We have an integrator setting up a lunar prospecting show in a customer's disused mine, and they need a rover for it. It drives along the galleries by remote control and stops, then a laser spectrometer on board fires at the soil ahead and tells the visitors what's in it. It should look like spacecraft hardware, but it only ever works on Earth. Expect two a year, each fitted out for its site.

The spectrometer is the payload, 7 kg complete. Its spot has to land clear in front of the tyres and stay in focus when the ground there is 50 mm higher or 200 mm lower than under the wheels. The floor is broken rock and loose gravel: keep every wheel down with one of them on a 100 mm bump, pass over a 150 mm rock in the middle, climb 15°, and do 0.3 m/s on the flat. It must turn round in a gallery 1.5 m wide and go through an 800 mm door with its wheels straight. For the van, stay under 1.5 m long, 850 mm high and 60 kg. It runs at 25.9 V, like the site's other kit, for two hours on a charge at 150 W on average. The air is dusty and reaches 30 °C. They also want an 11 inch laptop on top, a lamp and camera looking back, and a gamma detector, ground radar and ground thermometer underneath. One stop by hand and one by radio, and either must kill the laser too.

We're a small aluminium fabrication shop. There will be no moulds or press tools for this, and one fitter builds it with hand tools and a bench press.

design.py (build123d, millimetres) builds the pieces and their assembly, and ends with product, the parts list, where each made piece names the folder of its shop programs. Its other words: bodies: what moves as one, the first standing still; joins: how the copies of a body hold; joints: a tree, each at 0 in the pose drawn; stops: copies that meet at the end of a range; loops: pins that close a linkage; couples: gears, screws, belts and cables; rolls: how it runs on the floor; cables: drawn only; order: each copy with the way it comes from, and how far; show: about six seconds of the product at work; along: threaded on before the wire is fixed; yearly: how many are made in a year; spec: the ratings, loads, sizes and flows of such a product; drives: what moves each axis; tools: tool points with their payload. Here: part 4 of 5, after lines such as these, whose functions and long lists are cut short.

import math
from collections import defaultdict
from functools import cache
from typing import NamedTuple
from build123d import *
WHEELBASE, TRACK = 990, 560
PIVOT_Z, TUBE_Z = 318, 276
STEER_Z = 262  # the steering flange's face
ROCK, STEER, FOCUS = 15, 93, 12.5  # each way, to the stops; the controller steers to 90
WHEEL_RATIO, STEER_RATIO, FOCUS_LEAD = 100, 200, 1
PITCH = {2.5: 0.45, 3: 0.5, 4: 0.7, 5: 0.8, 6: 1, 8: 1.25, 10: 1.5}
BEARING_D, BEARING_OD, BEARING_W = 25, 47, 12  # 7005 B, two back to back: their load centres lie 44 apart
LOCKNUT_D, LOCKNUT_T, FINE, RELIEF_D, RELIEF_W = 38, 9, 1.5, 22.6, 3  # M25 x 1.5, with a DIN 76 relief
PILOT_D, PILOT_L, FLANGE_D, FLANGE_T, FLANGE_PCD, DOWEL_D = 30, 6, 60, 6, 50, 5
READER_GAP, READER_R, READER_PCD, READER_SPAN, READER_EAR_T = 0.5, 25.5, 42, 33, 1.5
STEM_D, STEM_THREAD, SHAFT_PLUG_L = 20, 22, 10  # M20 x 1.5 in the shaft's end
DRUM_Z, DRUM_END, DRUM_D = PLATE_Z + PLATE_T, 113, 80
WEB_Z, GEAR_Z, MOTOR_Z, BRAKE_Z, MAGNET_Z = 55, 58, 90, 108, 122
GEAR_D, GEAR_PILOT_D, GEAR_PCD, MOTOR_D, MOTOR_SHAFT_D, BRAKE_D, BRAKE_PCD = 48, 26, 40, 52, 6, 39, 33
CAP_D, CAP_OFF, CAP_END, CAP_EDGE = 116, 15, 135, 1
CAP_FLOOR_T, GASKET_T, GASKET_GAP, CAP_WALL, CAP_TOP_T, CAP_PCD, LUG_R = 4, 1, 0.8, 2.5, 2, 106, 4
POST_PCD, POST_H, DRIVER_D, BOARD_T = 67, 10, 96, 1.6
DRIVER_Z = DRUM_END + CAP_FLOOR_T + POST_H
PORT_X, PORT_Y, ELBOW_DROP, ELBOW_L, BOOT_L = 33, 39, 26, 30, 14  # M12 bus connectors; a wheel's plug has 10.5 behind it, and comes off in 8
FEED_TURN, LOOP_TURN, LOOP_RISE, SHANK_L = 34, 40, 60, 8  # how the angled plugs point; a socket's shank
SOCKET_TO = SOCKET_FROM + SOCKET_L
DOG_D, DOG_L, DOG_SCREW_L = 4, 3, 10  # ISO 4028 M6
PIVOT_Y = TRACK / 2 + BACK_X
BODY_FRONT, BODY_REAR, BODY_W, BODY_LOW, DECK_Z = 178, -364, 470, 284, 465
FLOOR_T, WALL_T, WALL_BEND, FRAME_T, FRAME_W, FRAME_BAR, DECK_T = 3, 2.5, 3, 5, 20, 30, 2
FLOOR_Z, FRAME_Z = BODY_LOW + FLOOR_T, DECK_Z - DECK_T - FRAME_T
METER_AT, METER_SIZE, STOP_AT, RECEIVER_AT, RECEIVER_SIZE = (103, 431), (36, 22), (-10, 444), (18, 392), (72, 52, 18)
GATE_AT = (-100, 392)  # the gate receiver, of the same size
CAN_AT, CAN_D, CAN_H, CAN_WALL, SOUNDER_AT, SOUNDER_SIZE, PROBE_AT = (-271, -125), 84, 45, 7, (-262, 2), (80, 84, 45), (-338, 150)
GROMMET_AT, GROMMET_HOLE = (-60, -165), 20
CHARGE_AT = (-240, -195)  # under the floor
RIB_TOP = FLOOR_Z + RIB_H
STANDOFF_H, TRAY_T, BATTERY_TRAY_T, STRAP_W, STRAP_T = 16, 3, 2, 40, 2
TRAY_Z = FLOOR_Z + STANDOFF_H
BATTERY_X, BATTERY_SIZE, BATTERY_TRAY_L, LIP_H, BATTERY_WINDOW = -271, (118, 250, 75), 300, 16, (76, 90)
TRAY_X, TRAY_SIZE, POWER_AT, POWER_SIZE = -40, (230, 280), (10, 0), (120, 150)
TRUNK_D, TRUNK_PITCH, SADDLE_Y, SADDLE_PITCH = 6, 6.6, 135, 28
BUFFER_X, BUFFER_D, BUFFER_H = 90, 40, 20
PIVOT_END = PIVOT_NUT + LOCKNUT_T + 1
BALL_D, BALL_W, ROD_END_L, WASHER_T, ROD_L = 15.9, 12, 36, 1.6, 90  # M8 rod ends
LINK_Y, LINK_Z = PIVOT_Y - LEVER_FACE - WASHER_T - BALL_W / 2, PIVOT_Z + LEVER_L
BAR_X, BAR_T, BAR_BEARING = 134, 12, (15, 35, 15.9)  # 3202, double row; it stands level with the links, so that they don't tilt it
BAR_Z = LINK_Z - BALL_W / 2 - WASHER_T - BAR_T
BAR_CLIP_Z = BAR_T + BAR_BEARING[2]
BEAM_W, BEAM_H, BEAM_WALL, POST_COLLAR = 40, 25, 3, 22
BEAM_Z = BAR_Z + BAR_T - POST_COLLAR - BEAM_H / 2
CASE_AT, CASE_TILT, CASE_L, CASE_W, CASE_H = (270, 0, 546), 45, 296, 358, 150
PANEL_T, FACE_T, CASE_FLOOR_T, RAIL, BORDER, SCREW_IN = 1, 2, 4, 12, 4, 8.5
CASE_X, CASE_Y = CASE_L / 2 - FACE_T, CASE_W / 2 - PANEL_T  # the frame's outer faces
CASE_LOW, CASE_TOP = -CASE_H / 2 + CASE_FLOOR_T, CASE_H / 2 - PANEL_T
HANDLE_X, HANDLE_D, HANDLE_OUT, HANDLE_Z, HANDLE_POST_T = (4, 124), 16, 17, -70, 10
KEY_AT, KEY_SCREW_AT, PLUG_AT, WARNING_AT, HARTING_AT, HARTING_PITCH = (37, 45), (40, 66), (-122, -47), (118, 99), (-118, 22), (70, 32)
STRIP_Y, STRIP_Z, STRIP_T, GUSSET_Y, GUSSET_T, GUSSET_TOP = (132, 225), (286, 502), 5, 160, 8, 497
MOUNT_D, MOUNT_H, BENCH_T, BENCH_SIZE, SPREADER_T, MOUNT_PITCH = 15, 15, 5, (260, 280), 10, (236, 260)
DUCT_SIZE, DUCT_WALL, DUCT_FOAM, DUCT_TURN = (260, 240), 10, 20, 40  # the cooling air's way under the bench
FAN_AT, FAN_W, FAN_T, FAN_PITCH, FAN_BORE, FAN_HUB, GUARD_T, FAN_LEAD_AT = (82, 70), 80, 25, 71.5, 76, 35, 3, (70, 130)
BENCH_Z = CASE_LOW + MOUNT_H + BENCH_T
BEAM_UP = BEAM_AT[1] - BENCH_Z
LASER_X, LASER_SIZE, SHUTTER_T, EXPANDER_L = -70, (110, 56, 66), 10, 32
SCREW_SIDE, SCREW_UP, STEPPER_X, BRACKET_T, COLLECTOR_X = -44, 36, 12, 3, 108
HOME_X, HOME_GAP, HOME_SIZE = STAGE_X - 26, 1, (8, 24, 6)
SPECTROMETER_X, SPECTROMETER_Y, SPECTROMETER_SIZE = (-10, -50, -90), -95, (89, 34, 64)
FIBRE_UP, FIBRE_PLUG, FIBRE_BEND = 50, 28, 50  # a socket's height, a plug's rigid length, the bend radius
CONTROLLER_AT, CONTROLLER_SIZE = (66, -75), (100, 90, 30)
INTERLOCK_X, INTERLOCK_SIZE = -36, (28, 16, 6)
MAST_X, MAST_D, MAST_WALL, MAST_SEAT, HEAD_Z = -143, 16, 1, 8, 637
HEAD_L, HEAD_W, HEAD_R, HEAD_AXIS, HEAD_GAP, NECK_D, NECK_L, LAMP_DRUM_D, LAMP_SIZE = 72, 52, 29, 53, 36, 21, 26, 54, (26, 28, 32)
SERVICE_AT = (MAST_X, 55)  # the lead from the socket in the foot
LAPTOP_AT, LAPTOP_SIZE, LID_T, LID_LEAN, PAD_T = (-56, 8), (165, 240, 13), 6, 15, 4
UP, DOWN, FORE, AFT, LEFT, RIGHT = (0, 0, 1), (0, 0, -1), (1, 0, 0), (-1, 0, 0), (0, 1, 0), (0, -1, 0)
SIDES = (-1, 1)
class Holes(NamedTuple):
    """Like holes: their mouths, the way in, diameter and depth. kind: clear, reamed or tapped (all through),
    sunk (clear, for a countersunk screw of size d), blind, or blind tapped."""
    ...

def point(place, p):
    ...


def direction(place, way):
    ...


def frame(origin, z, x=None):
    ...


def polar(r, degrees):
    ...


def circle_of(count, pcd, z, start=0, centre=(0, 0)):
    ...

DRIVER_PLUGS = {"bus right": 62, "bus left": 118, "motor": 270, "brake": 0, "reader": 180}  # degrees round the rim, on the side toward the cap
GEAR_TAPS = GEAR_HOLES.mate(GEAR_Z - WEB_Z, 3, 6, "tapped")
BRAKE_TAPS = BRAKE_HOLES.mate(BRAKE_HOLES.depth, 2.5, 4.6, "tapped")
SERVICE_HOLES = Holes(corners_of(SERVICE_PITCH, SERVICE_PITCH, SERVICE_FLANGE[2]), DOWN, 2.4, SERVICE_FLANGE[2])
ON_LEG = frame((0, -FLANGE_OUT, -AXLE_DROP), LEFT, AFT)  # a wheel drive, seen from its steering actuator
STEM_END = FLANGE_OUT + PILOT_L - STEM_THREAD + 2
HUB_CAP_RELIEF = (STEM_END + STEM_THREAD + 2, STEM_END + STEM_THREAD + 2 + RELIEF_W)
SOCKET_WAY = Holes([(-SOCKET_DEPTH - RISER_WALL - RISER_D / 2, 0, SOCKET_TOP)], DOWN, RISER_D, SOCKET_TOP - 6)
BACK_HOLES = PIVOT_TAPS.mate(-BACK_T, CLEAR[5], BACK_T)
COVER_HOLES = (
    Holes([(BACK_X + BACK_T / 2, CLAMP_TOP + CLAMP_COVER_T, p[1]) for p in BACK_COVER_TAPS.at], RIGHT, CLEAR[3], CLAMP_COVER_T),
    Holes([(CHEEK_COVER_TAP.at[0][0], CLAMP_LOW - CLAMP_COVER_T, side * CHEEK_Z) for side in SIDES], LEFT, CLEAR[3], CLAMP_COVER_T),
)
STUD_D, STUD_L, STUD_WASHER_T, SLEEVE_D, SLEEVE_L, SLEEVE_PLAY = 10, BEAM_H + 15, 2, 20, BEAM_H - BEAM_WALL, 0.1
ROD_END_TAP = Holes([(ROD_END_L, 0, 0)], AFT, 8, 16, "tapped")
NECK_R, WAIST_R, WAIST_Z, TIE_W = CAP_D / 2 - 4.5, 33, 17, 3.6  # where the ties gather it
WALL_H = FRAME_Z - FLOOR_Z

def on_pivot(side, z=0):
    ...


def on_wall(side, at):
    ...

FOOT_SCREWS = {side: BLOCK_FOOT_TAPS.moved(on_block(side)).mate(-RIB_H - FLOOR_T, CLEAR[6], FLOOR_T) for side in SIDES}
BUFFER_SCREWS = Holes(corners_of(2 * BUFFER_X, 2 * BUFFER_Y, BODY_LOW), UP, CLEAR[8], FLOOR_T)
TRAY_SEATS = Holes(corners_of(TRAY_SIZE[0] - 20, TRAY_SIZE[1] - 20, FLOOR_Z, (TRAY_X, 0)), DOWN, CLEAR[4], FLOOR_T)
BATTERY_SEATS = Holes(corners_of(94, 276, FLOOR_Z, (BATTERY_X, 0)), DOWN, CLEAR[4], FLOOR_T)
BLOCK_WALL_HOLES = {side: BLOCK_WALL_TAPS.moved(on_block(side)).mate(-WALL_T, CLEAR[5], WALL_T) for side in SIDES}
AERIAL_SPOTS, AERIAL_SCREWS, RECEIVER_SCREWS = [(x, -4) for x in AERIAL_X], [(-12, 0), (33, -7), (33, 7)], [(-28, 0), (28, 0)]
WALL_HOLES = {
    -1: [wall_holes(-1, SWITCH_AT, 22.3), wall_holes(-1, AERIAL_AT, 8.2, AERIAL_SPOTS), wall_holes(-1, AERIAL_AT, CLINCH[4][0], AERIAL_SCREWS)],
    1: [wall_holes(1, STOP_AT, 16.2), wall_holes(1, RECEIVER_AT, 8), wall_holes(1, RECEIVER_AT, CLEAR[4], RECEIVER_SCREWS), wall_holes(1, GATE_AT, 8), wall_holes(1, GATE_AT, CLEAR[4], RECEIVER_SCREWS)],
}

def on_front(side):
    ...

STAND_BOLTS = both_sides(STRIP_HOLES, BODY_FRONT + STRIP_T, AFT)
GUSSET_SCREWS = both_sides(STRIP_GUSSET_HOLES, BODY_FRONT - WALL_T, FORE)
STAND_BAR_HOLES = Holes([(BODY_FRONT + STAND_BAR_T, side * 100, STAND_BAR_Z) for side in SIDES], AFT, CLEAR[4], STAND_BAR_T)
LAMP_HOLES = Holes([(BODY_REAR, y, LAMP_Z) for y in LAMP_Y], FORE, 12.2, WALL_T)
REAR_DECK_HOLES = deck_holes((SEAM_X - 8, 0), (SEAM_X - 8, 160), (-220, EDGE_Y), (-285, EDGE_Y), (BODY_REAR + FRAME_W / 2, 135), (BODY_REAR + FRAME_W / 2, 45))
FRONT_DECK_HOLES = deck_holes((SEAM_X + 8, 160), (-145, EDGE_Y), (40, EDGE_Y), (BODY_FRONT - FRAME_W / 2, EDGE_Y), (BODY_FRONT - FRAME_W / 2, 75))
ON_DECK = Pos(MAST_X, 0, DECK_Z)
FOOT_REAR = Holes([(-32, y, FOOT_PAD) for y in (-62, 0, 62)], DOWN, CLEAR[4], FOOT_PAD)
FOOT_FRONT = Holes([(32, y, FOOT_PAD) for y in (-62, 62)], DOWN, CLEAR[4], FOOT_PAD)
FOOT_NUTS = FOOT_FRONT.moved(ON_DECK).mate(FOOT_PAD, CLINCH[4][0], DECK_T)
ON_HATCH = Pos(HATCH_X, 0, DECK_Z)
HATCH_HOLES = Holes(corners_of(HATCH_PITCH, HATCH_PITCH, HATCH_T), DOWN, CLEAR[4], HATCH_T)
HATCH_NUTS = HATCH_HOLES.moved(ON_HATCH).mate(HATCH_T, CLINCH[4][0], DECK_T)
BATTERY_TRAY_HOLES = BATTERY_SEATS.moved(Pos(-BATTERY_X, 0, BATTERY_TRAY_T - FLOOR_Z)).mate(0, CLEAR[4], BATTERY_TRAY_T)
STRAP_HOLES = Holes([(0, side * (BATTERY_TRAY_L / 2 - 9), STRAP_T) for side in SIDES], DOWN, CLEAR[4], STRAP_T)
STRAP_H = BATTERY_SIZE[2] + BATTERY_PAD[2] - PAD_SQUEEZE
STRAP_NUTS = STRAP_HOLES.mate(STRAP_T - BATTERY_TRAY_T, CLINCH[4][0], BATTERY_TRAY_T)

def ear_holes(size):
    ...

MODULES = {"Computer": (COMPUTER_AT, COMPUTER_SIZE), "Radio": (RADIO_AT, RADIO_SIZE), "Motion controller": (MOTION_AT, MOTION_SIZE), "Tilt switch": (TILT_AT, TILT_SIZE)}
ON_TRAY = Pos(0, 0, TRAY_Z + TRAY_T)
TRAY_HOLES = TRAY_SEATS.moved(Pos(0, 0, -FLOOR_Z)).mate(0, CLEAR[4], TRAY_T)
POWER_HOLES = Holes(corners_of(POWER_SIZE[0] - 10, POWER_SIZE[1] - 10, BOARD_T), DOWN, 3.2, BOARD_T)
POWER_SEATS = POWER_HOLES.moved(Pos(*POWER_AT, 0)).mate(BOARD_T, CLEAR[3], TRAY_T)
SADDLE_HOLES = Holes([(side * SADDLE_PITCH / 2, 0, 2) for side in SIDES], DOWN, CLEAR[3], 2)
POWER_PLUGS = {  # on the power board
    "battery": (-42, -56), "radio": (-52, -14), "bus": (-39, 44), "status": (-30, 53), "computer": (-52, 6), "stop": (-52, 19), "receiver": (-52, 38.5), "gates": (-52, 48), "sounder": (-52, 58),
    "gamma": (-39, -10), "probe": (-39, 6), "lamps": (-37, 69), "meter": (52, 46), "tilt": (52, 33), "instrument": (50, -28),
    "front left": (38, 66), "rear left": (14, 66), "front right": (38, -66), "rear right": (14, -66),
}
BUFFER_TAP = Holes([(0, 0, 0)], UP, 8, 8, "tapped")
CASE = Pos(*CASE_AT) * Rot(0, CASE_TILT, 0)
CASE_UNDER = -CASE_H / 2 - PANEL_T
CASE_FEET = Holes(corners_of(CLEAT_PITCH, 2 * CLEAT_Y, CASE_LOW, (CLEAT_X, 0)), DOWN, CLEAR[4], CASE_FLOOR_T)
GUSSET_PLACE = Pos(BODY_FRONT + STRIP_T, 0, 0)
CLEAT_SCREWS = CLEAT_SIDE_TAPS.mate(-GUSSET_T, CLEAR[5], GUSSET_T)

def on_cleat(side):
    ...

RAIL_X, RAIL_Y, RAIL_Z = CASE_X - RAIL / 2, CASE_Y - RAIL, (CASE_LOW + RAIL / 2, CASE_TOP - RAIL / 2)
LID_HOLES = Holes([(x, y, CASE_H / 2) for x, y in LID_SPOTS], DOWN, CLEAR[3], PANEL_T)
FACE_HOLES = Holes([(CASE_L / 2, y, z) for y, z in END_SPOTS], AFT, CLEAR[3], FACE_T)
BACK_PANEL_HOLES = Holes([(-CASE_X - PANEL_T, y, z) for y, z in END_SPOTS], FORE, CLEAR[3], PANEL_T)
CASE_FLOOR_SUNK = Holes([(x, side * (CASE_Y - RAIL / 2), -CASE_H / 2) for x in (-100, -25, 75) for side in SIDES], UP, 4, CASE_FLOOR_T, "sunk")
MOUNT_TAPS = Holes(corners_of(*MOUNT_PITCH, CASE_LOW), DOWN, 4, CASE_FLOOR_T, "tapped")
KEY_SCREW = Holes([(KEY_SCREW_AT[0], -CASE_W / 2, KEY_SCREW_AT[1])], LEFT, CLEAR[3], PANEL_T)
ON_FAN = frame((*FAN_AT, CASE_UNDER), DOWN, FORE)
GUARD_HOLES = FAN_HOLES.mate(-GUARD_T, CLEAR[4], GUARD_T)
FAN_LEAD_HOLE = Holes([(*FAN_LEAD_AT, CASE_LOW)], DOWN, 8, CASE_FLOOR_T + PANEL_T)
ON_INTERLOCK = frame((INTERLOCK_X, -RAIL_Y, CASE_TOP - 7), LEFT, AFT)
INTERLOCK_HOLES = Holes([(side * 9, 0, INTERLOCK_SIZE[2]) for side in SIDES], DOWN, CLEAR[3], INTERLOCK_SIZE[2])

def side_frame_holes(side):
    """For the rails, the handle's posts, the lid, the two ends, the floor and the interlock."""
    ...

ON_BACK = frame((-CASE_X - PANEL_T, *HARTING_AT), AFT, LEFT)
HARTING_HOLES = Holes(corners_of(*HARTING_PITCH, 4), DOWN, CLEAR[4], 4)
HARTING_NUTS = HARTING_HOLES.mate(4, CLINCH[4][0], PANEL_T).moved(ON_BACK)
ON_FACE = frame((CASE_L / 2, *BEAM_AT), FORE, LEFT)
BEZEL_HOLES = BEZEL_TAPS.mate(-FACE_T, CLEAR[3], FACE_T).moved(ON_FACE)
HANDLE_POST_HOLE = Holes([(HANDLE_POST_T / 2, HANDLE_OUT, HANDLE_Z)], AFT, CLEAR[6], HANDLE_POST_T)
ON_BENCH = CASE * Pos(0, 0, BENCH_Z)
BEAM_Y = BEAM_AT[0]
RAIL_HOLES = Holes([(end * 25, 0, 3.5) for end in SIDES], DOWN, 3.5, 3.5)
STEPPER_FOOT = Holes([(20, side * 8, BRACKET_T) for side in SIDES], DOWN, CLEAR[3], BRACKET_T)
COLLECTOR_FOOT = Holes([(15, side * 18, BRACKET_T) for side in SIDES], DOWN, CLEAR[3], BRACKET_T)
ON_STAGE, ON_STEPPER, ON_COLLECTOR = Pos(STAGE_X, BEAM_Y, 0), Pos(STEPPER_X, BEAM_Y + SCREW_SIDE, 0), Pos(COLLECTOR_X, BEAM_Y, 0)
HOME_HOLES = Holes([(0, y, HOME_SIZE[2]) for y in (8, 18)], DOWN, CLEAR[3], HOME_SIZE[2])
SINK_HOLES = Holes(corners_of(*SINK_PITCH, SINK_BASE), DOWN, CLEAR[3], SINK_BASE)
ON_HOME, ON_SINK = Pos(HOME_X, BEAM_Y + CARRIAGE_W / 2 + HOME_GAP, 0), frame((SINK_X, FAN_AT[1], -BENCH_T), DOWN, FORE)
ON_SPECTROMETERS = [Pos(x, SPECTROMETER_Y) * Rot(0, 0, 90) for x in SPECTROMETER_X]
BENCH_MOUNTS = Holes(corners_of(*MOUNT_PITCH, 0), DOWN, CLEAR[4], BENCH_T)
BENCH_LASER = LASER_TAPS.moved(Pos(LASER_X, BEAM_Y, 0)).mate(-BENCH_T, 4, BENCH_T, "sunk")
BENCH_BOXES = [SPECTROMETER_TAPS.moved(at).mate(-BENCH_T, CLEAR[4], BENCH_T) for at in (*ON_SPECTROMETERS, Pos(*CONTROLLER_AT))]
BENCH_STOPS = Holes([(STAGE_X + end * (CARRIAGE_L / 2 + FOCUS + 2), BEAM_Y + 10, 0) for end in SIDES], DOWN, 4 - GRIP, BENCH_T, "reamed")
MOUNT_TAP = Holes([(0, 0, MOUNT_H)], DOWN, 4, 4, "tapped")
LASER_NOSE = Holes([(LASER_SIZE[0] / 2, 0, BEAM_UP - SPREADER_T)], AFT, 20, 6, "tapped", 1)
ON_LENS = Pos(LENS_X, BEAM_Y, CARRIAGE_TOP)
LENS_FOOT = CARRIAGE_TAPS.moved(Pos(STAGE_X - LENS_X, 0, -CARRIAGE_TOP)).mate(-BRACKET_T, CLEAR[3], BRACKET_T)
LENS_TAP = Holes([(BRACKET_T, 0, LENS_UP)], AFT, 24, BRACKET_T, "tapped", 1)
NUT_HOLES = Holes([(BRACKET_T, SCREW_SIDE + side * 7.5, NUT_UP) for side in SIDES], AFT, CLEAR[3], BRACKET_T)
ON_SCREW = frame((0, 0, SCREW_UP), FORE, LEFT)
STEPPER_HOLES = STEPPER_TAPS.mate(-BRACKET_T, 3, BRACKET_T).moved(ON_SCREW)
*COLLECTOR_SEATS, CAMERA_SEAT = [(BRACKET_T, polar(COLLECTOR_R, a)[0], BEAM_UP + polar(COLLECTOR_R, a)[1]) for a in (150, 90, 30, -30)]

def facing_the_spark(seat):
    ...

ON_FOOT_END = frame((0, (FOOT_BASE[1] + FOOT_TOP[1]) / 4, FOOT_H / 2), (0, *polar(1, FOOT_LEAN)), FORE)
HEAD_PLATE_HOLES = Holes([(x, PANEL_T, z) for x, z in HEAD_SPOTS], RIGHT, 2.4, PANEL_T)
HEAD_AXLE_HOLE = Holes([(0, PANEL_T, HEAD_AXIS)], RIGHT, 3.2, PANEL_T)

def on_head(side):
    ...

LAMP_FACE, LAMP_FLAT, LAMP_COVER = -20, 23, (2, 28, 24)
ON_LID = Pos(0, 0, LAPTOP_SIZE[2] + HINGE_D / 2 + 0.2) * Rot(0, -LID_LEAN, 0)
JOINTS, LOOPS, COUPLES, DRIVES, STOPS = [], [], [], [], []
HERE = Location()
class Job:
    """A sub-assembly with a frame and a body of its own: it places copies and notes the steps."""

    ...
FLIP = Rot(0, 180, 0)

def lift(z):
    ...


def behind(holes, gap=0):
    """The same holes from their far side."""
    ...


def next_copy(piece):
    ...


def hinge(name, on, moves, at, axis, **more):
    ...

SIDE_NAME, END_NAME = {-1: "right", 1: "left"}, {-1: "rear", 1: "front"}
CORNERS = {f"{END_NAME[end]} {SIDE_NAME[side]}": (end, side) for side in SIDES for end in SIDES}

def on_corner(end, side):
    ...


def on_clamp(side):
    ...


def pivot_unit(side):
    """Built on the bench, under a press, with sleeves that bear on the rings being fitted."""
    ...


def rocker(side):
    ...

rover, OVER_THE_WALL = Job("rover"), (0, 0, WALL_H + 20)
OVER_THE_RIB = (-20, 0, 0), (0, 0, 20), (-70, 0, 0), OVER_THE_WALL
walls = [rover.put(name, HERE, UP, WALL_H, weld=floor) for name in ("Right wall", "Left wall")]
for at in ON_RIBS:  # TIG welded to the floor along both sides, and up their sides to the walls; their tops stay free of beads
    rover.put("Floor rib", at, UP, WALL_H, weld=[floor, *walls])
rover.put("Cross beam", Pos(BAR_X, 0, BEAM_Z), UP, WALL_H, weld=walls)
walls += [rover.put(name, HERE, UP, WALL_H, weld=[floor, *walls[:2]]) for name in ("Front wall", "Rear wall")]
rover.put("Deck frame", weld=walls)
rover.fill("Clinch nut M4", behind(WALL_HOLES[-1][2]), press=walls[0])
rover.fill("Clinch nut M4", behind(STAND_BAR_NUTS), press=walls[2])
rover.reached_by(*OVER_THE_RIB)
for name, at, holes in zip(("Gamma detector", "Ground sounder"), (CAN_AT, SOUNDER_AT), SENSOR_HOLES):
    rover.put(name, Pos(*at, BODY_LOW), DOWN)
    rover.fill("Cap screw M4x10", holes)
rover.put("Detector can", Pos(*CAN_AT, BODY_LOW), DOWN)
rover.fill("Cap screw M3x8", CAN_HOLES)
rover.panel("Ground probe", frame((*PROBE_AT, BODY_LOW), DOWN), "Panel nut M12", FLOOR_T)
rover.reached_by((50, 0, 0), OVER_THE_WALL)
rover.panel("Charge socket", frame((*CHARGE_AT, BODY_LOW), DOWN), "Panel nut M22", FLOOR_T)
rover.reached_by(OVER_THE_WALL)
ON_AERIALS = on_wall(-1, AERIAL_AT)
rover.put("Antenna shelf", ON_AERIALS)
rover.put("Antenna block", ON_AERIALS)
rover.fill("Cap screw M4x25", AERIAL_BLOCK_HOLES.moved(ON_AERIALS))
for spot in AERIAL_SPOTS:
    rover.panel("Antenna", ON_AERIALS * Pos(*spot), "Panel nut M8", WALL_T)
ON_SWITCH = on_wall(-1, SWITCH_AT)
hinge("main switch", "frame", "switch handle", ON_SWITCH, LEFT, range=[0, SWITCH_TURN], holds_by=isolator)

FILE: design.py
for name, at, holes in (("Stop receiver", RECEIVER_AT, WALL_HOLES[1][2]), ("Gate receiver", GATE_AT, WALL_HOLES[1][4])):
    rover.put(name, on_wall(1, at))
    rover.fill("Cap screw M4x10", behind(holes), 35)
    rover.reached_by(OVER_THE_WALL)
rover.panel("Stop collar", on_wall(1, STOP_AT), "Panel nut M16", WALL_T, {"Stop button": "frame"})
rover.put("Meter", on_wall(1, METER_AT), glue=walls[1])
for p in LAMP_HOLES.at:
    rover.panel("Blue lamp", frame(p, AFT), "Panel nut M12", WALL_T)

for side in SIDES:
    rover.step([rover.place("Stand strip", on_front(side))], FORE)
rover.fill("Button screw M6x16", STAND_BOLTS)
for side in SIDES:
    rover.fill("Lock nut M6", behind(STAND_BOLTS._replace(at=[p for p in STAND_BOLTS.at if p[1] * side > 0]), WALL_T), 20)
    rover.reached_by((0, -side * 30, 0), *OVER_THE_RIB)
for side in SIDES:
    rover.put("Stand gusset", GUSSET_PLACE * Pos(0, side * GUSSET_Y, 0), FORE)
rover.fill("Cap screw M4x20", GUSSET_SCREWS, 100)
rover.reached_by(OVER_THE_WALL)
rover.put("Stand bar", HERE, FORE, 20)
rover.fill("Button screw M4x8", STAND_BAR_HOLES)

# ---------------------------------------------------------------- rockers and differential
# Each pivot goes in whole, flange first through the wall, on a film of sealant. None of its bearings is pressed in the tub.
for side in SIDES:
    rover.take(pivot_unit(side), (0, -side, 0), 60)
    rover.reached_by(OVER_THE_WALL)
    rover.fill("Button screw M6x30", FOOT_SCREWS[side])
    rover.fill("Button screw M5x12", BLOCK_WALL_HOLES[side])
BUFFERS = []
for x, y, _ in BUFFER_SCREWS.at:
    BUFFERS.append(rover.put("Buffer", Pos(x, y, RIB_TOP), (0, -math.copysign(1, y), 0), BUFFER_D))
    rover.reached_by(OVER_THE_WALL)
rover.fill("Button screw M8x25", BUFFER_SCREWS)

for k, side in enumerate(SIDES, 1):  # a rocker slides on to its shaft's pilot and dowel, and is screwed to the flange from outside
    body, pivot = f"{SIDE_NAME[side]} rocker", on_pivot(side)
    hinge(body, "frame", body, pivot, LEFT, range=[-ROCK, ROCK])
    rover.take(rocker(side), (0, side, 0), 30)
    rover.body = body
    rover.fill("Cap screw M5x14", BACK_HOLES.moved(pivot), 60)
    rover.put("Clamp cover", on_clamp(side), FORE, 80)
    for holes in COVER_HOLES:
        rover.fill("Button screw M3x8", holes.moved(on_clamp(side)))
    rover.body = "frame"
    STOPS += [{"joint": body, "at": end * ROCK, "between": [f"Rocker lever-{k}", BUFFERS[2 * (end > 0) + (side > 0)]]} for end in SIDES]

ON_BAR = Pos(BAR_X, 0, BAR_Z)
post = rover.put("Bar post", ON_BAR * lift(BAR_T - POST_COLLAR), UP, 50)
for name, below in (("Washer M10", 0), ("Lock nut M10", STUD_WASHER_T)):
    rover.put(name, Pos(BAR_X, 0, BEAM_Z - BEAM_H / 2 - below) * FLIP, UP, 20)
    rover.reached_by((-50, 0, 0), OVER_THE_WALL)
swivel = Job("bar", ON_BAR, "bar")
bar = swivel.put("Differential bar")
swivel.bearing(3202, lift(BAR_T), UP, bar, post, "bar", "frame")
swivel.put("Bar circlip", lift(BAR_CLIP_Z), snap=bar)
rover.take(swivel, UP, 32)
rover.reached_by((-50, 0, 0), OVER_THE_WALL)
rover.put("Washer M10", ON_BAR * lift(BAR_CLIP_Z), UP, 20)
rover.put("Cap screw M10x16", ON_BAR * lift(BAR_CLIP_Z + STUD_WASHER_T), UP, 25)
hinge("bar", "frame", "bar", ON_BAR, UP)

for side in SIDES:
    body, name = f"{SIDE_NAME[side]} rocker", f"{SIDE_NAME[side]} link"
    eyes = {body: frame((0, side * LINK_Y, LINK_Z), (0, -side, 0), FORE), "bar": frame((BAR_X, side * LINK_Y, LINK_Z), UP, AFT)}
    link = Job(name, HERE, name)
    link.put("Link rod", frame(((BAR_X + ROD_L) / 2, side * LINK_Y, LINK_Z), FORE))
    for owner, eye in eyes.items():
        link.put("Thin nut M8", eye * frame((ROD_END_L, 0, 0), FORE), DOWN, 25)
        link.step([link.place("Rod end", eye), link.place("Rod end ball", eye, owner)], AFT, 25, eye)
        rover.put("Washer M8", eye * lift(-BALL_W / 2 - WASHER_T), UP, 20, owner)
    rover.take(link, UP, 40)
    for owner, eye in eyes.items():
        rover.put("Cap screw M8x25", eye * lift(BALL_W / 2), UP, 30, owner)
    JOINTS.append({"name": name, "type": "ball", "on": "bar", "moves": name, "at": (BAR_X, side * LINK_Y, LINK_Z), "axis": FORE, "range": {"tilt": [-12, 12], "lean": [-12, 12], "turn": [-10, 10]}})
    LOOPS.append({"type": "ball", "between": [name, body], "at": (0, side * LINK_Y, LINK_Z), "axis": LEFT})

# ---------------------------------------------------------------- battery, electronics and decks
for holes in (TRAY_SEATS, BATTERY_SEATS):
    rover.fill("Pillar M4x16", holes)
    rover.fill("Button screw M4x8", behind(holes))
ON_BATTERY_TRAY = Pos(BATTERY_X, 0, TRAY_Z)
cradle = Job("battery tray", ON_BATTERY_TRAY)
cradle.fill("Clinch nut M4", behind(STRAP_NUTS), press=cradle.put("Battery tray"))
rover.take(cradle, UP, WALL_H)
rover.fill("Cap screw M4x8", BATTERY_TRAY_HOLES.moved(ON_BATTERY_TRAY))
rover.put("Battery", ON_BATTERY_TRAY * lift(BATTERY_TRAY_T), UP, WALL_H)
strap = Job("strap", ON_BATTERY_TRAY * lift(BATTERY_TRAY_T))
strap.put("Battery pad", lift(STRAP_H), DOWN, STRAP_H, glue=strap.put("Battery strap"))
rover.take(strap, UP, WALL_H)
rover.fill("Cap screw M4x8", STRAP_HOLES.moved(ON_BATTERY_TRAY * lift(BATTERY_TRAY_T)))

tray = Job("electronics", ON_TRAY)
tray.put("Electronics tray")
tray.fill("Pillar M3x10", POWER_SEATS)
tray.fill("Button screw M3x6", behind(POWER_SEATS))
ON_POWER = Pos(*POWER_AT, POST_H)
tray.put("Power board", ON_POWER)
tray.fill("Button screw M3x6", POWER_HOLES.moved(ON_POWER))
for name, (at, size) in MODULES.items():
    tray.put(name, Pos(*at))
    tray.fill("Button screw M3x6", ear_holes(size).moved(Pos(*at)))
for side in SIDES:
    tray.put("Cable saddle", Pos(0, side * SADDLE_Y))
    tray.fill("Button screw M3x6", SADDLE_HOLES.moved(Pos(0, side * SADDLE_Y)))
rover.take(tray, UP, WALL_H)
rover.fill("Cap screw M4x8", TRAY_HOLES.moved(ON_TRAY))

rover.put("Rear deck")
rover.fill("Button screw M4x8", REAR_DECK_HOLES)
deck = Job("front deck")
plate = deck.put("Front deck")
for holes in (FOOT_NUTS, HATCH_NUTS):
    deck.fill("Clinch nut M4", behind(holes), press=plate)
for at in (GROMMET_AT, SERVICE_AT):
    deck.put("Grommet", Pos(*at, DECK_Z), UP, 15, snap=plate)
deck.steps.append({"put": [deck.place("Lead tie", Pos(*GROMMET_AT, DECK_Z - DECK_T - 6.8))], "in_place": "tied"})
rover.take(deck, UP, 30)
rover.fill("Button screw M4x8", FRONT_DECK_HOLES)
rover.put("Fuse hatch", ON_HATCH, UP, 20)
rover.fill("Button screw M4x8", HATCH_HOLES.moved(ON_HATCH))

# ---------------------------------------------------------------- mast and laptop
mast, ON_HEAD = Job("mast", ON_DECK), lift(HEAD_Z - DECK_Z)
foot = mast.put("Mast foot")
mast.put("Service socket", ON_FOOT_END, UP, 20)
mast.fill("Tapping screw 2.2x6.5", SERVICE_HOLES.moved(ON_FOOT_END))
pole = mast.put("Mast tube", lift(MAST_SEAT), glue=foot)
mast.put("Head yoke", ON_HEAD, glue=pole)
drum = mast.put("Lamp drum", ON_HEAD * lift(HEAD_AXIS), UP, 70)
mast.put("Lamp camera", ON_HEAD * lift(HEAD_AXIS), AFT, 30, glue=drum)
for side in SIDES:
    at = ON_HEAD * on_head(side)
    mast.put("Head plate", at, LEFT, 20)
    mast.fill("Tapping screw 2.2x6.5", HEAD_PLATE_HOLES.moved(at))
    mast.fill("Tapping screw 2.9x16", HEAD_AXLE_HOLE.moved(at))
rover.take(mast, UP, 30)
for holes in (FOOT_REAR, FOOT_FRONT):
    rover.fill("Cap screw M4x12", holes.moved(ON_DECK), 50)

ON_LAPTOP = Pos(*LAPTOP_AT, DECK_Z + PAD_T)
pads = [rover.put("Laptop pad", ON_LAPTOP * Pos(LAPTOP_SIZE[0] / 2 - LID_T, side * 100, -PAD_T), UP, 20, glue=plate) for side in SIDES]
rover.step([rover.place("Laptop base", ON_LAPTOP, glue=pads), rover.place("Laptop lid", ON_LAPTOP * ON_LID, press="Laptop base-1"), rover.place("Laptop screen", ON_LAPTOP * ON_LID, glue="Laptop lid-1")], UP, 30)

# ---------------------------------------------------------------- optical bench
bench, ON_LASER = Job("bench", ON_BENCH), Pos(LASER_X, BEAM_Y, SPREADER_T)
table = bench.put("Optical bench")
bench.put("Heat spreader", Pos(LASER_X, BEAM_Y))
bench.put("Laser head", ON_LASER)
bench.fill("Sunk screw M4x20", BENCH_LASER)
bench.put("Heat sink", ON_SINK, UP, 30)
bench.fill("Cap screw M3x8", SINK_HOLES.moved(ON_SINK))
ON_SHUTTER = ON_LASER * frame(LASER_NOSE.at[0], FORE)
bench.put("Shutter", ON_SHUTTER, UP, 15)
bench.put("Beam expander", ON_SHUTTER * lift(SHUTTER_T), UP, 15)
carriage = bench.step([bench.place("Focus rail", ON_STAGE), bench.place("Focus carriage", ON_STAGE, "focus")], UP, 30)[1]
bench.fill("Cap screw M3x8", RAIL_HOLES.moved(ON_STAGE))
pins = bench.step([bench.place("Dowel 4x16", Pos(*p) * lift(-BENCH_T), press=table) for p in BENCH_STOPS.at], UP, 25)
bench.put("Home switch", ON_HOME, UP, 30)
bench.fill("Button screw M3x12", HOME_HOLES.moved(ON_HOME))
bench.body = "focus"
bench.put("Lens bracket", ON_LENS, UP, 30)
bench.fill("Button screw M3x6", LENS_FOOT.moved(ON_LENS))
bench.put("Focus lens", ON_LENS * frame(LENS_TAP.at[0], FORE), UP, 15)
bench.body = "frame"
bench.put("Stepper bracket", ON_STEPPER, UP, 30)
bench.fill("Cap screw M3x8", STEPPER_FOOT.moved(ON_STEPPER))
units = {"Focus motor": "frame", "Focus screw": "focus screw", "Focus nut": "focus"}
stepper, spindle, follower = bench.step([bench.place(name, ON_STEPPER * ON_SCREW, body) for name, body in units.items()], AFT, 70)
bench.fill("Cap screw M2.5x6", STEPPER_HOLES.moved(ON_STEPPER))
bench.body = "focus"
bench.fill("Button screw M3x6", NUT_HOLES.moved(ON_LENS))
bench.body = "frame"
bench.put("Collector bracket", ON_COLLECTOR, UP, 30)
bench.fill("Cap screw M3x8", COLLECTOR_FOOT.moved(ON_COLLECTOR))
for seat in COLLECTOR_SEATS:
    bench.panel("Collector", ON_COLLECTOR * facing_the_spark(seat), "Panel nut M12", BRACKET_T)
bench.put("Aiming camera", ON_COLLECTOR * facing_the_spark(CAMERA_SEAT), UP, 25)
for at in ON_SPECTROMETERS:
    bench.put("Spectrometer", at)
bench.put("Laser controller", Pos(*CONTROLLER_AT))
for holes in BENCH_BOXES:
    bench.fill("Cap screw M4x12", holes)
BEAM_WAY = direction(CASE, FORE)
JOINTS.append({"name": "focus", "type": "slide", "on": "frame", "moves": "focus", "at": point(ON_BENCH * ON_STAGE, (0, 0, 8)), "axis": BEAM_WAY, "range": [-FOCUS, FOCUS]})
hinge("focus screw", "frame", "focus screw", ON_BENCH * ON_STEPPER * ON_SCREW, BEAM_WAY)
COUPLES.append({"follows": "focus screw", "drive": "focus", "ratio": -360 / FOCUS_LEAD, "between": [spindle, follower], "unit": True})
DRIVES.append({"joint": "focus", "by": [stepper, spindle], "rated": 20, "peak": 40, "speed": 5})
STOPS += [{"joint": "focus", "at": end * FOCUS, "between": [carriage, pin]} for end, pin in zip(SIDES, pins)]

# ---------------------------------------------------------------- instrument case
case = Job("instrument", CASE)
base = case.put("Case floor")
frames = {side: case.put(f"{SIDE_NAME[side].title()} case frame") for side in SIDES}
case.fill("Sunk screw M4x16", CASE_FLOOR_SUNK)
case.put("Lid interlock", ON_INTERLOCK, UP, 20)
case.fill("Button screw M3x12", INTERLOCK_HOLES.moved(ON_INTERLOCK))
case.put("Under panel", HERE, DOWN, 20, glue=base)
case.put("Fan lead bush", Pos(*FAN_LEAD_HOLE.at[0]), UP, 15, press=base)
case.step([case.place("Fan frame", ON_FAN), case.place("Fan rotor", ON_FAN, "fan")], DOWN, 30)
case.put("Fan guard", ON_FAN, UP, 20)
case.fill("Cap screw M4x35", GUARD_HOLES.moved(ON_FAN))
hinge("fan", "frame", "fan", CASE * ON_FAN, direction(CASE, UP))
case.step([case.place("Case cleat", on_cleat(side)) for side in SIDES], DOWN, 30)
case.fill("Cap screw M4x20", CASE_FEET)
for end in SIDES:
    for name, z in zip(("Lower rail", "Upper rail"), RAIL_Z):
        case.put(name, Pos(end * RAIL_X, 0, z) * Rot(0, 0, 90 - 90 * end), FORE, 25)
for side in SIDES:
    case.fill("Sunk screw M4x20", side_frame_holes(side)[0])
    case.put(f"{SIDE_NAME[side].title()} panel", HERE, (0, side, 0), 20, glue=frames[side])
    handle = Job(f"{SIDE_NAME[side]} handle", CASE)
    handle.put("Handle bar", Pos(sum(HANDLE_X) / 2, side * (CASE_Y + HANDLE_OUT), HANDLE_Z))
    for end, x in zip(SIDES, HANDLE_X):
        at = Pos(x, side * CASE_Y) * Rot(0, 0, 90 - 90 * side)
        handle.step([handle.place("Handle post", at)], (end, 0, 0), 20)
        handle.fill("Button screw M6x20", (HANDLE_POST_HOLE if end == side else behind(HANDLE_POST_HOLE)).moved(at))
    case.take(handle, (0, side, 0), 20)
    case.fill("Cap screw M5x20", side_frame_holes(side)[1])
    case.reached_by((0, 0, CASE_H))
case.put("Duct seal", lift(CASE_LOW + (MOUNT_H - DUCT_FOAM) / 2), UP, CASE_H, glue=base)
case.step([case.place("Bench mount", Pos(*p)) for p in MOUNT_TAPS.at], UP, CASE_H)
case.take(bench, UP, CASE_H)
case.fill("Cap screw M4x8", BENCH_MOUNTS.moved(lift(BENCH_Z)), CASE_H)

ON_KEY = frame((KEY_AT[0], -CASE_W / 2, KEY_AT[1]), RIGHT, FORE)
case.panel("Key switch", ON_KEY, "Panel nut M19", PANEL_T)
case.fill("Button screw M3x8", KEY_SCREW)
case.put("Hole plug", frame((PLUG_AT[0], -CASE_W / 2, PLUG_AT[1]), RIGHT), UP, 15, snap="Right panel-1")

port = Job("port", CASE)
port.put("Face plate")
port.put("Port window", ON_FACE * lift(0.05), UP, 15, glue=next_copy("Port bezel"))
port.put("Port bezel", ON_FACE, UP, 15)
port.fill("Cap screw M3x8", BEZEL_HOLES)
case.take(port, FORE, 20)
case.fill("Button screw M3x8", FACE_HOLES)
back = Job("back panel", CASE)
back.fill("Clinch nut M4", behind(HARTING_NUTS), press=back.put("Back panel"))
back.step([back.place(name, ON_BACK) for name in ("Connector base", "Connector hood")], UP, 20, ON_BACK)
back.fill("Cap screw M4x8", HARTING_HOLES.moved(ON_BACK))
case.take(back, AFT, 20)
case.fill("Button screw M3x8", BACK_PANEL_HOLES)
lid = Job("lid", CASE)
lid.put("Case lid")
lid.panel("Warning lamp", Pos(*WARNING_AT, CASE_H / 2), "Panel nut M8", PANEL_T)
case.take(lid, UP, 30)
case.fill("Button screw M3x8", LID_HOLES)
rover.take(case, direction(CASE, UP), 60)
for side in SIDES:
    rover.fill("Cap screw M5x20", CLEAT_SCREWS.moved(CASE * on_cleat(side)))

# ---------------------------------------------------------------- foil, last
for k, (name, (end, side)) in enumerate(CORNERS.items()):
    at, body = on_corner(end, side), f"{SIDE_NAME[side]} rocker"
    foil = rover.place("Corner foil" if end == side else "Corner foil mirrored", at, body, glue=[f"Rocker tube-{SIDES.index(side) + 1}", f"Bearing nose-{2 * k + 1}"])
    tie = rover.place("Foil tie", at * Pos(0, CAP_OFF, DRUM_END - 5.5) * Rot(0, 0, 90), body, tie=foil)
    waist = rover.place("Short foil tie", at * lift(WAIST_Z - TIE_W / 2) * Rot(0, 0, 90), body, tie=foil)
    sleeve = rover.place("Drive foil", at * ON_LEG, f"{name} leg", glue=f"Drum-{2 * k + 2}")
    rover.steps += [{"put": [copy], "in_place": how} for copy, how in ((foil, "wound"), (tie, "tied"), (waist, "tied"), (sleeve, "wound"))]

# ================================================================ cables
CABLES, BEND = [], 3.3  # bend radius, in diameters
ACTUATORS = {"steering": HERE, "wheel": ON_LEG}


def run(d, *corners, at=HERE, body="frame", radius=0):
    """The points of a cable that runs straight from corner to corner and bends round each."""
    corners = [Vector(point(at, p)) for p in corners]
    ways = [(b - a).normalized() for a, b in zip(corners, corners[1:])]
    marks = [(corners[0], ways[0])]
    for p, before, after in zip(corners[1:], ways, ways[1:]):
        reach = (radius or BEND * d) * math.tan(math.radians(before.get_angle(after)) / 2)
        marks += [(p - before * reach, before), (p + after * reach, after)]
    return [[body, tuple(p), tuple(way)] for p, way in [*marks, (corners[-1], ways[-1])]]


def cable(d, through, colour="black"):
    CABLES.append({"d": d, "finish": f"{colour} rubber", "through": through})


def wire(d, *corners, colour="black", **where):
    cable(d, run(d, *corners, **where), colour)


def arch(start, end, top):
    """Up from one socket, across, and down into another."""
    return start, (*start[:2], top), (*end[:2], top), end


def into(end, top):
    return (*end[:2], top), end


def socket(name, shift=0, high=0):
    x, y = POWER_PLUGS[name]
    return point(ON_TRAY * ON_POWER, (x + shift, y, BOARD_T + high))


def port_of(module, x, y):
    at, size = MODULES[module]
    return point(ON_TRAY, (at[0] + x, at[1] + y, size[2]))


def round_the_rim(plug):
    """A flat lead's last corners: along the cap's floor, round the driver board's edge, and into its socket on top."""
    top = DRIVER_Z + BOARD_T + 1
    return [circle_of(1, DRIVER_D + 2 * out, z, DRIVER_PLUGS[plug], (0, CAP_OFF))[0] for out, z in ((3, FLAT_Z), (3, top), (-1.5, top))]


FLAT_T, FLAT_Z = 1.5, DRUM_END + CAP_FLOOR_T + 1.8
LOOP_D, ELBOW_Z = 9, DRUM_END - ELBOW_DROP
# A trunk is finished and tested on the bench: a moulded M12 plug at the corner, five ferrules at the other end. That end is drawn in through
# bush and socket, and on through tube and pivot behind a draw wire, before the corner is pinned on; it goes into a keyed plug with screw terminals.
LOOP_BELLY = {"front right": (132, 10, 8), "front left": (148, 94, 6), "rear right": (152, 58, 6), "rear left": (152, 58, 6)}  # how each hangs: endward, inward, up
for name, (end, side) in CORNERS.items():
    at, out, body, leg = on_corner(end, side), -end * side, f"{SIDE_NAME[side]} rocker", f"{name} leg"
    x, y, low, plug = end * TRUNK_PITCH / 2, side * TRACK / 2, TUBE_Z - 7.5, socket(name, high=8)
    riser = end * (WHEELBASE / 2 - SOCKET_TO - SOCKET_WAY.at[0][0])
    feed = polar(ELBOW_L, FEED_TURN)
    inside = run(TRUNK_D, plug, (*plug[:2], 348), (plug[0], side * 102, 348), (x, side * (SADDLE_Y - 17), PIVOT_Z), (x, side * (PIVOT_Y - PIVOT_END), PIVOT_Z))
    outside = run(TRUNK_D, (x, side * PIVOT_Y, PIVOT_Z), (x, y, PIVOT_Z), (x, y, low), (riser, y, low), (riser, y, STEER_Z + ELBOW_Z), point(at, (-out * (PORT_X + feed[0]), PORT_Y - feed[1], ELBOW_Z)), body=body)
    cable(TRUNK_D, inside + outside)

    # The loop is about 275 long between its plugs; a leg at its stop takes about 250.
    (ahead, inward), (across, up) = polar(1, LOOP_TURN), polar(1, LOOP_RISE)
    cable(LOOP_D, [
        [body, point(at, (out * (PORT_X + ELBOW_L * ahead), PORT_Y + ELBOW_L * inward, ELBOW_Z)), direction(at, (out * ahead, inward, 0))],
        [leg, point(at, (out * LOOP_BELLY[name][0], *LOOP_BELLY[name][1:])), DOWN],
        [leg, point(at * ON_LEG, (-out * (PORT_X + ELBOW_L * across), PORT_Y + ELBOW_L * up, ELBOW_Z)), (-end * across, 0, -up)],
    ])

    for kind, place in ACTUATORS.items():
        where = {"at": at * place, "body": body if kind == "steering" else leg}
        for port in SIDES if kind == "steering" else [-out]:
            wire(FLAT_T, (port * PORT_X, PORT_Y, DRUM_END + SHANK_L + FLAT_T / 2), *round_the_rim("bus right" if port > 0 else "bus left"), **where)
        wire(FLAT_T, (0, 3 - MOTOR_D / 2, BRAKE_Z), (0, 3 - MOTOR_D / 2, FLAT_Z), *round_the_rim("motor"), **where)
        if kind == "steering":
            x = -MOTOR_D / 2 - 1.2
            wire(FLAT_T, (-READER_R, 0, WEB_Z), (-READER_R, 0, 76), (x, 0, MOTOR_Z - 4), (x, 0, FLAT_Z), *round_the_rim("reader"), **where)
        else:
            wire(FLAT_T, (*polar(BRAKE_D / 2, 15), FLAT_Z), *round_the_rim("brake"), **where)

CELL = point(ON_BATTERY_TRAY, (BATTERY_SIZE[0] / 2 + 7, -80, BATTERY_TRAY_T + 54))
POLES = [point(ON_SWITCH, (side * 9.75, 0, -22)) for side in SIDES]
wire(4, (CELL[0], CELL[1] - 4, CELL[2]), (-180, CELL[1] - 4, CELL[2]), (-90, *POLES[0][1:]), POLES[0], colour="red")
wire(4, POLES[1], (30, *POLES[1][1:]), (30, POLES[1][1], 436), (30, -120, 436), *into(socket("battery", 4), 385), colour="red")
wire(4, (CELL[0], CELL[1] + 4, CELL[2]), (-150, CELL[1] + 4, CELL[2]), *into(socket("battery", -4), CELL[2]))
wire(6, (*CHARGE_AT, BODY_LOW + 30), (*CHARGE_AT, CELL[2]), (CHARGE_AT[0], -BATTERY_SIZE[1] / 2 - 7, CELL[2]))
for at, back, name in ((STOP_AT, 30, "stop"), (METER_AT, 14, "meter")):
    start = point(on_wall(1, at), (0, 0, -back))
    wire(3, start, (start[0], 140, start[2]), *into(socket(name), start[2]))
x, y, z = point(on_wall(1, RECEIVER_AT), (0, 0, 0))
wire(3, (x, y, z), (x, y - 23, z), (x, y - 23, 432), (x, 140, 432), *into(socket("receiver"), 432))
x, y, z = point(on_wall(1, GATE_AT), (0, 0, 0))
wire(3, (x, y, z), (x, 140, z), *into(socket("gates"), z))
wire(3, *arch(socket("tilt"), port_of("Tilt switch", 0, 0), 376))
for k, (x, y, z) in enumerate(LAMP_HOLES.at):
    wire(2, (x + 24, y, z), (-200, y, z), *into(socket("lamps", 4 * k - 4), z - 30 + 5 * k))
for k, at in enumerate((CAN_AT, SOUNDER_AT)):
    y = at[1] + 12
    wire(3, (*at, BODY_LOW), (*at, FLOOR_Z + 8), (-185, y, FLOOR_Z + 8), (-185, y, 368 + 5 * k), *into(socket(("gamma", "sounder")[k]), 368 + 5 * k))
wire(3, *arch((*PROBE_AT, BODY_LOW + 13), socket("probe"), 390))
for k, spot in enumerate(AERIAL_SPOTS):
    start = point(ON_AERIALS, (*spot, -WALL_T - 7))
    wire(3, start, (start[0], -190, start[2]), *into(port_of("Radio", 20 * k - 10, -24), 420))
wire(3, *arch(socket("computer"), port_of("Computer", 34, -8), 364))
wire(3, *arch(socket("radio"), port_of("Radio", 26, 18), 346))
wire(4, *arch(socket("bus"), port_of("Motion controller", 22, 0), 354))
wire(4, *arch(socket("status"), port_of("Motion controller", 12, 0), 370))
wire(3, *arch(port_of("Motion controller", -20, 0), port_of("Computer", -20, -40), 360))
wire(3, *arch(port_of("Radio", -28, 22), port_of("Computer", -32, -40), 382))

LAMP_BACK = point(ON_DECK * ON_HEAD, (LAMP_FACE + 12, 0, HEAD_AXIS - 11))
wire(2.4, LAMP_BACK, (MAST_X, 0, LAMP_BACK[2]), (MAST_X, 0, 440), *into(port_of("Computer", -8, -24), 405))
wire(3, point(ON_DECK * ON_FOOT_END, (0, 0, -CAP_FLOOR_T - 1)), (*SERVICE_AT, DECK_Z + 7), (*SERVICE_AT, 440), *into(port_of("Computer", -28, 0), 415))

LYING = DECK_Z + 2.2
for k, end in enumerate((socket("instrument"), port_of("Computer", 20, -24))):
    hood, way = Vector(point(CASE * ON_BACK, (0, 6 * k - 3, 104))), Vector(direction(CASE, AFT))
    drop = (GROMMET_AT[0] + 6 * k - 3, GROMMET_AT[1] - 2)
    crest = [tuple(hood + way * (14 + 3 * k)), (44 - 7 * k, -106 - 5 * k, 700 + 6 * k), (48 - 12 * k, -104 - 6 * k, 612), (112 - 10 * k, -128 - 6 * k, 520)]
    lying = [(118 - 10 * k, -146 - 6 * k, LYING), (40, -160 - 12 * k, LYING), (-8, -166 - 8 * k, LYING), (drop[0], drop[1], DECK_Z + 24)]
    wire(4, tuple(hood), *crest, *lying, (*drop, 430 - 10 * k), *into(end, 408 - 10 * k), colour="#d9c43a")
    if k == 0:  # the thin run line lies alongside the supply lead
        wire(2, *[(x, y + 3, z) for x, y, z in (hood, *crest, *lying, (*drop, 438), *into(end, 416))], colour="#2f8f5b")
start, drop = point(ON_LAPTOP, (110, -LAPTOP_SIZE[1] / 2, 6)), (GROMMET_AT[0], GROMMET_AT[1] + 3.5)
wire(4, start, (start[0], -140, start[2]), (20, -146, LYING), (-10, -148, LYING), (*drop, DECK_Z + 26), (*drop, 445), *into(port_of("Computer", 6, -32), 432))


def on_controller(x, y):
    return CONTROLLER_AT[0] + x, CONTROLLER_AT[1] + y, CONTROLLER_SIZE[2]


def in_case(p):
    return p[0], p[1], p[2] - BENCH_Z


INLET = [in_case(point(ON_BACK, (8 * side, 0, -8))) for side in SIDES]
KEY_BACK = [in_case(point(ON_KEY, (5 * side, 0, -28))) for side in SIDES]
wire(3, INLET[0], (-20, *INLET[0][1:]), (KEY_BACK[0][0], -124, KEY_BACK[0][2]), KEY_BACK[0], at=ON_BENCH, colour="red")
wire(3, KEY_BACK[1], *into(on_controller(KEY_BACK[1][0] - CONTROLLER_AT[0], -38), KEY_BACK[1][2]), at=ON_BENCH, colour="red")
wire(4, INLET[1], (-30, *INLET[1][1:]), *into(on_controller(-42, -38), INLET[1][2]), at=ON_BENCH)
wire(5, *arch(on_controller(-10, 20), (LASER_X - 40, BEAM_Y, SPREADER_T + LASER_SIZE[2]), 116), at=ON_BENCH)
wire(2, *arch(on_controller(-36, 38), (LASER_X + LASER_SIZE[0] / 2 + SHUTTER_T / 2, BEAM_Y, BEAM_UP + 19), 108), at=ON_BENCH)
wire(3, *arch(on_controller(-28, 38), (STEPPER_X - 16, BEAM_Y + SCREW_SIDE, SCREW_UP + 14), 84), at=ON_BENCH)
x, y, z = point(ON_STEPPER * ON_SCREW, (-11, 0, -37))
wire(2, (x, y, z), (x, -10, z), *into(on_controller(-44, 38), 42), at=ON_BENCH)
x, y, z = point(ON_HOME, (0, HOME_SIZE[1], HOME_SIZE[2] / 2))
wire(2, (x, y, z), (x, y + 12, z), (x, y + 12, 108), *into(on_controller(-18, 38), 108), at=ON_BENCH)
(x, y), low, high = FAN_LEAD_AT, CASE_UNDER - BENCH_Z - 10, -BENCH_T - MOUNT_H / 2
wire(2, (x, FAN_AT[1] + FAN_W / 2, low), (x, y, low), (x, y, high), (x, y + 18, high), (x, y + 18, 112), *into(on_controller(x - CONTROLLER_AT[0], 38), 112), at=ON_BENCH)
x, y, z = point(ON_COLLECTOR, CAMERA_SEAT)
wire(2, (x - 8, y, z), (x - 20, y, z), (x - 20, y, 26), (x - 20, 10, 26), (x - 20, -6, 44), *into(on_controller(x - 20 - CONTROLLER_AT[0], 38), 44), at=ON_BENCH)
x, y, z = in_case((*WARNING_AT, CASE_H / 2 - 20))
wire(2, (x, y, z), (x, y, z - 8), (x, y + 24, z - 8), (x, y + 40, z + 12), (x - 40, y + 40, z + 12), (90, 0, z + 12), *into(on_controller(40, 30), z + 12), at=ON_BENCH)
x, y, z = in_case(point(ON_INTERLOCK, (0, 5.5 - INTERLOCK_SIZE[1], INTERLOCK_SIZE[2] / 2)))
wire(2, (x, y, z), (x, y, 84), *into(on_controller(-44, -22), 84), at=ON_BENCH)
for k, x in enumerate(SPECTROMETER_X):
    wire(3, *arch((x, SPECTROMETER_Y + 8 * k, SPECTROMETER_SIZE[2]), on_controller(14 * k + 4, 12 * k - 26), 94 + 5 * k), at=ON_BENCH)
# Each fibre lead has four 200 micron cores, in a line 0.9 long in the keyed SMA 905 ferrule at either end. They bear a radius of 45, and lie at FIBRE_BEND.
FIBRE_WAYS = [(22, 54), (28, 34), (37, 33, (-33, 50, 94))]  # from each plug to the nearest corner; a corner over the laser
for at, p, (first, last, *crest) in zip(ON_SPECTROMETERS, COLLECTOR_SEATS, FIBRE_WAYS):
    start, end = point(at, (SPECTROMETER_SIZE[0] / 2 + 9, 0, FIBRE_UP)), point(ON_COLLECTOR * Pos(-14, 0, 0), p)
    after, before = (start[0], start[1] + FIBRE_PLUG + first, start[2]), (end[0] - FIBRE_PLUG - last, *end[1:])
    wire(3, start, after, *crest, before, end, at=ON_BENCH, radius=FIBRE_BEND, colour="orange")

# ================================================================ the pieces
BAR_ALLOY, SHEET_ALLOY, SHAFT_STEEL = "aluminium 6061-T6", "aluminium 5052-H32", "steel C45"
GOLD, BRIGHT, BLACK, PRINTED = "gold", "aluminium", "black paint", "#1b1b1d paint"
MADE = {
    (SHAFT_STEEL, "zinc steel"): ["Output shaft", "Pivot shaft", "Pivot spacer", "Bar post"],
    (SHAFT_STEEL, "steel"): ["Bearing spacer"],
    (BAR_ALLOY, GOLD): [
        "Cap", "Cap floor", "Cap floor mirrored", "Steering cap floor", "Steering cap floor mirrored", "Rocker tube", "Tube socket", "Steering plate", "Clamp cheek", "Back plate",
        "Cross beam", "Floor rib",
    ],
    (BAR_ALLOY, BRIGHT): [
        "Bearing nose", "Drum", "Inner rim", "Outer rim", "Spacer ring", "Hub cap", "Pivot block", "Rocker lever", "Differential bar", "Detector can", "Stand strip", "Stand gusset",
        "Right case frame", "Left case frame", "Upper rail", "Lower rail", "Case floor", "Face plate", "Handle post", "Heat spreader", "Electronics tray", "Case cleat", "Stand bar",
    ],
    (BAR_ALLOY, BLACK): ["Port bezel", "Handle bar", "Optical bench"],
    (SHEET_ALLOY, GOLD): ["Floor", "Right wall", "Left wall", "Front wall", "Rear wall", "Deck frame", "Rear deck", "Front deck", "Clamp cover", "Spoke star", "Antenna shelf", "Fuse hatch"],
    (SHEET_ALLOY, BRIGHT): ["Leg", "Battery tray", "Battery strap"],
    (SHEET_ALLOY, BLACK): ["Under panel", "Right panel", "Left panel", "Back panel", "Head plate", "Lens bracket", "Stepper bracket", "Collector bracket"],
    (SHEET_ALLOY, "#37373b paint"): ["Case lid"],
    ("stainless steel 304", "stainless steel"): ["Mast tube"],
    ("PA12", PRINTED): ["Wheel cover", "Antenna block", "Mast foot"],
    ("PA12", "#c4c6ca paint"): ["Head yoke", "Lamp drum"],
    ("rubber NBR", "black rubber"): ["Cap gasket"],
    ("foam", "black foam"): ["Duct seal"],
    ("FR4", "green plastic"): ["Driver board", "Power board"],
}
PIECES = {name: {"folder": name.lower().replace(" ", "_"), "material": material, "finish": finish} for (material, finish), names in MADE.items() for name in names}


def male(d, pitch, z0, z1):
    return [{"male": True, "d": d, "pitch": pitch, "from": (0, 0, z0), "to": (0, 0, z1)}]


def female(*groups):
    return [{"male": False, "d": h.d, "pitch": h.pitch, "from": p, "to": tuple(Vector(p) + Vector(h.way) * h.depth)} for h in groups for p in h.at]


def tapped(d, pitch, z0, z1):
    return female(Holes([(0, 0, z0)], UP, d, z1 - z0, "tapped", pitch))


def buy(name, what, material, finish, grams, threads=(), **more):
    PIECES[name] = {"bought": what, "material": material, "finish": finish, "grams": grams, **({"threads": threads} if threads else {}), **more}


PIECES["Output shaft"]["threads"] = tapped(STEM_D, FINE, -PILOT_L, STEM_THREAD - PILOT_L)
PIECES["Hub cap"]["threads"] = male(STEM_D, FINE, STEM_END, HUB_CAP_RELIEF[0])

for kind, watts, ratio in (("Drive", 40, WHEEL_RATIO), ("Steering", 30, STEER_RATIO)):
    unit = f"flat brushless motor 24 V {watts} W 3000 rpm on planetary gearbox 48 mm, {ratio}:1, 20 N m peak"
    buy(f"{kind} gear ring", unit, "steel", "blackened steel", 230, female(GEAR_TAPS))
    buy(f"{kind} carrier", unit, "steel", "steel", 105)
    buy(f"{kind} motor case", unit, "aluminium", "black paint", 45, female(BRAKE_TAPS))
    buy(f"{kind} windings", unit, "copper", "copper", 60)
    buy(f"{kind} rotor", unit, "steel", "steel", 55)
unit = "spring-applied brake 24 V 5 W, 0.32 N m, bore 6"
buy("Brake body", unit, "steel", "zinc steel", 90)
buy("Brake disc", unit, "steel", "dark grey plastic", 10)
buy("Encoder ring", "pole ring magnet 22 x 32 x 2.5 for an absolute encoder", "ferrite", "dark grey plastic", 5)
buy("Encoder reader", "absolute magnetic encoder read head, 14 bit, 3.3 V, gap 0.2 to 0.8, with two locating pins", "PBT", "green plastic", 2)
buy("Pivot seal", "rotary shaft seal 30 x 47 x 7, type AS, nbr", "rubber NBR", "black rubber", 15.8)
buy("Output seal", "rotary shaft seal 30 x 40 x 7, type AS, nbr", "rubber NBR", "black rubber", 9)
unit = "sealed angular contact ball bearing 7005 B 2RS, 25 x 47 x 12, 40 degrees, ground for pairs with light preload, C0 9.3 kN"
buy("Bearing 7005 outer", unit, "steel", "steel", 45)
buy("Bearing 7005 inner", unit, "steel", "steel", 30)
buy("Circlip", "bore circlip DIN 472 47 x 1.75, groove 49.5 x 1.85", "spring steel", "blackened steel", 6, flexible=True)
buy("Bar circlip", "bore circlip DIN 472 35 x 1.5, groove 37 x 1.6", "spring steel", "blackened steel", 3.3, flexible=True)
buy("Locknut", "self-locking bearing nut M25 x 1.5, 38 x 9", "steel", "zinc steel", 38, tapped(BEARING_D, FINE, 0, LOCKNUT_T))
buy("Key 4x16", "feather key 4 x 4 x 16, round ends", "steel", "steel", 1.9)
buy("Pivot key", "feather key 8 x 7 x 20, square ends", "steel", "steel", 8.8)
buy("Dog screw M6x10", "set screw with dog point ISO 4028 M6 x 10", "steel", "blackened steel", 1.4, male(6, PITCH[6], 0, DOG_L - DOG_SCREW_L))
unit = "double-row angular contact ball bearing 3202 2RS, 15 x 35 x 15.9"
buy("Bearing 3202 outer", unit, "steel", "steel", 42)
buy("Bearing 3202 inner", unit, "steel", "steel", 28)
unit = "rod end bearing, bore 8, tapped M8, 36 long"
buy("Rod end", unit, "steel", "zinc steel", 32.7, female(ROD_END_TAP))
buy("Rod end ball", unit, "steel", "chrome", 10.3)
buy("Tyre", "foam-filled tyre 250 x 94 for a split rim of 110, 60 kg", "rubber", "#1c1c1c rubber", 950)
buy("Hub disc", "self-adhesive vinyl disc 38 x 0.3", "PVC", "#e4e4e6 plastic", 0.4)
buy("Buffer", "rubber buffer 40 x 20 M8, one tapped hole, 70 Shore A, 2 kN", "rubber", "black rubber", 52, female(BUFFER_TAP))
buy("Bench mount", "rubber buffer mount 15 x 15 M4, tapped hole, and stud cut to 4 mm", "rubber", "black rubber", 7, male(4, PITCH[4], 0, 0.2 - CASE_FLOOR_T) + female(MOUNT_TAP))
buy("Cable bush", "push-in rubber cable sleeve for a 14 mm hole, bore 11, 10 long", "rubber", "black rubber", 1)
buy("Fan lead bush", "push-in rubber cable sleeve for an 8 mm hole, bore 5, 5 long", "rubber", "black rubber", 0.3)
buy("Pivot liner", "PTFE tube 14 x 13, cut to length and flared", "PTFE", "white plastic", 5)
buy("Grommet", "rubber grommet for a 20 mm hole, 20 x 16, 2 mm panel", "rubber", "black rubber", 1.5)
buy("Slot grommet", "oval rubber grommet for a 22 x 10 slot, 3 mm panel", "rubber", "black rubber", 0.5)
buy("Hole plug", "hole plug 14 mm, flat head 18, panel 0.8 to 3.2", "PA6", "black plastic", 1)
buy("Bus socket", "circular connector M12 L, 5 pins, panel, front mounting with a flat for a D hole and a seal, 63 V, 16 A", "brass", "nickel", 12, male(12, 1, 0, -SHANK_L) + male(12, 1, 4, 12))
buy("Service socket", "circular connector M12 X, 8 pins, on a square flange, with its cap", "brass", "nickel", 18)
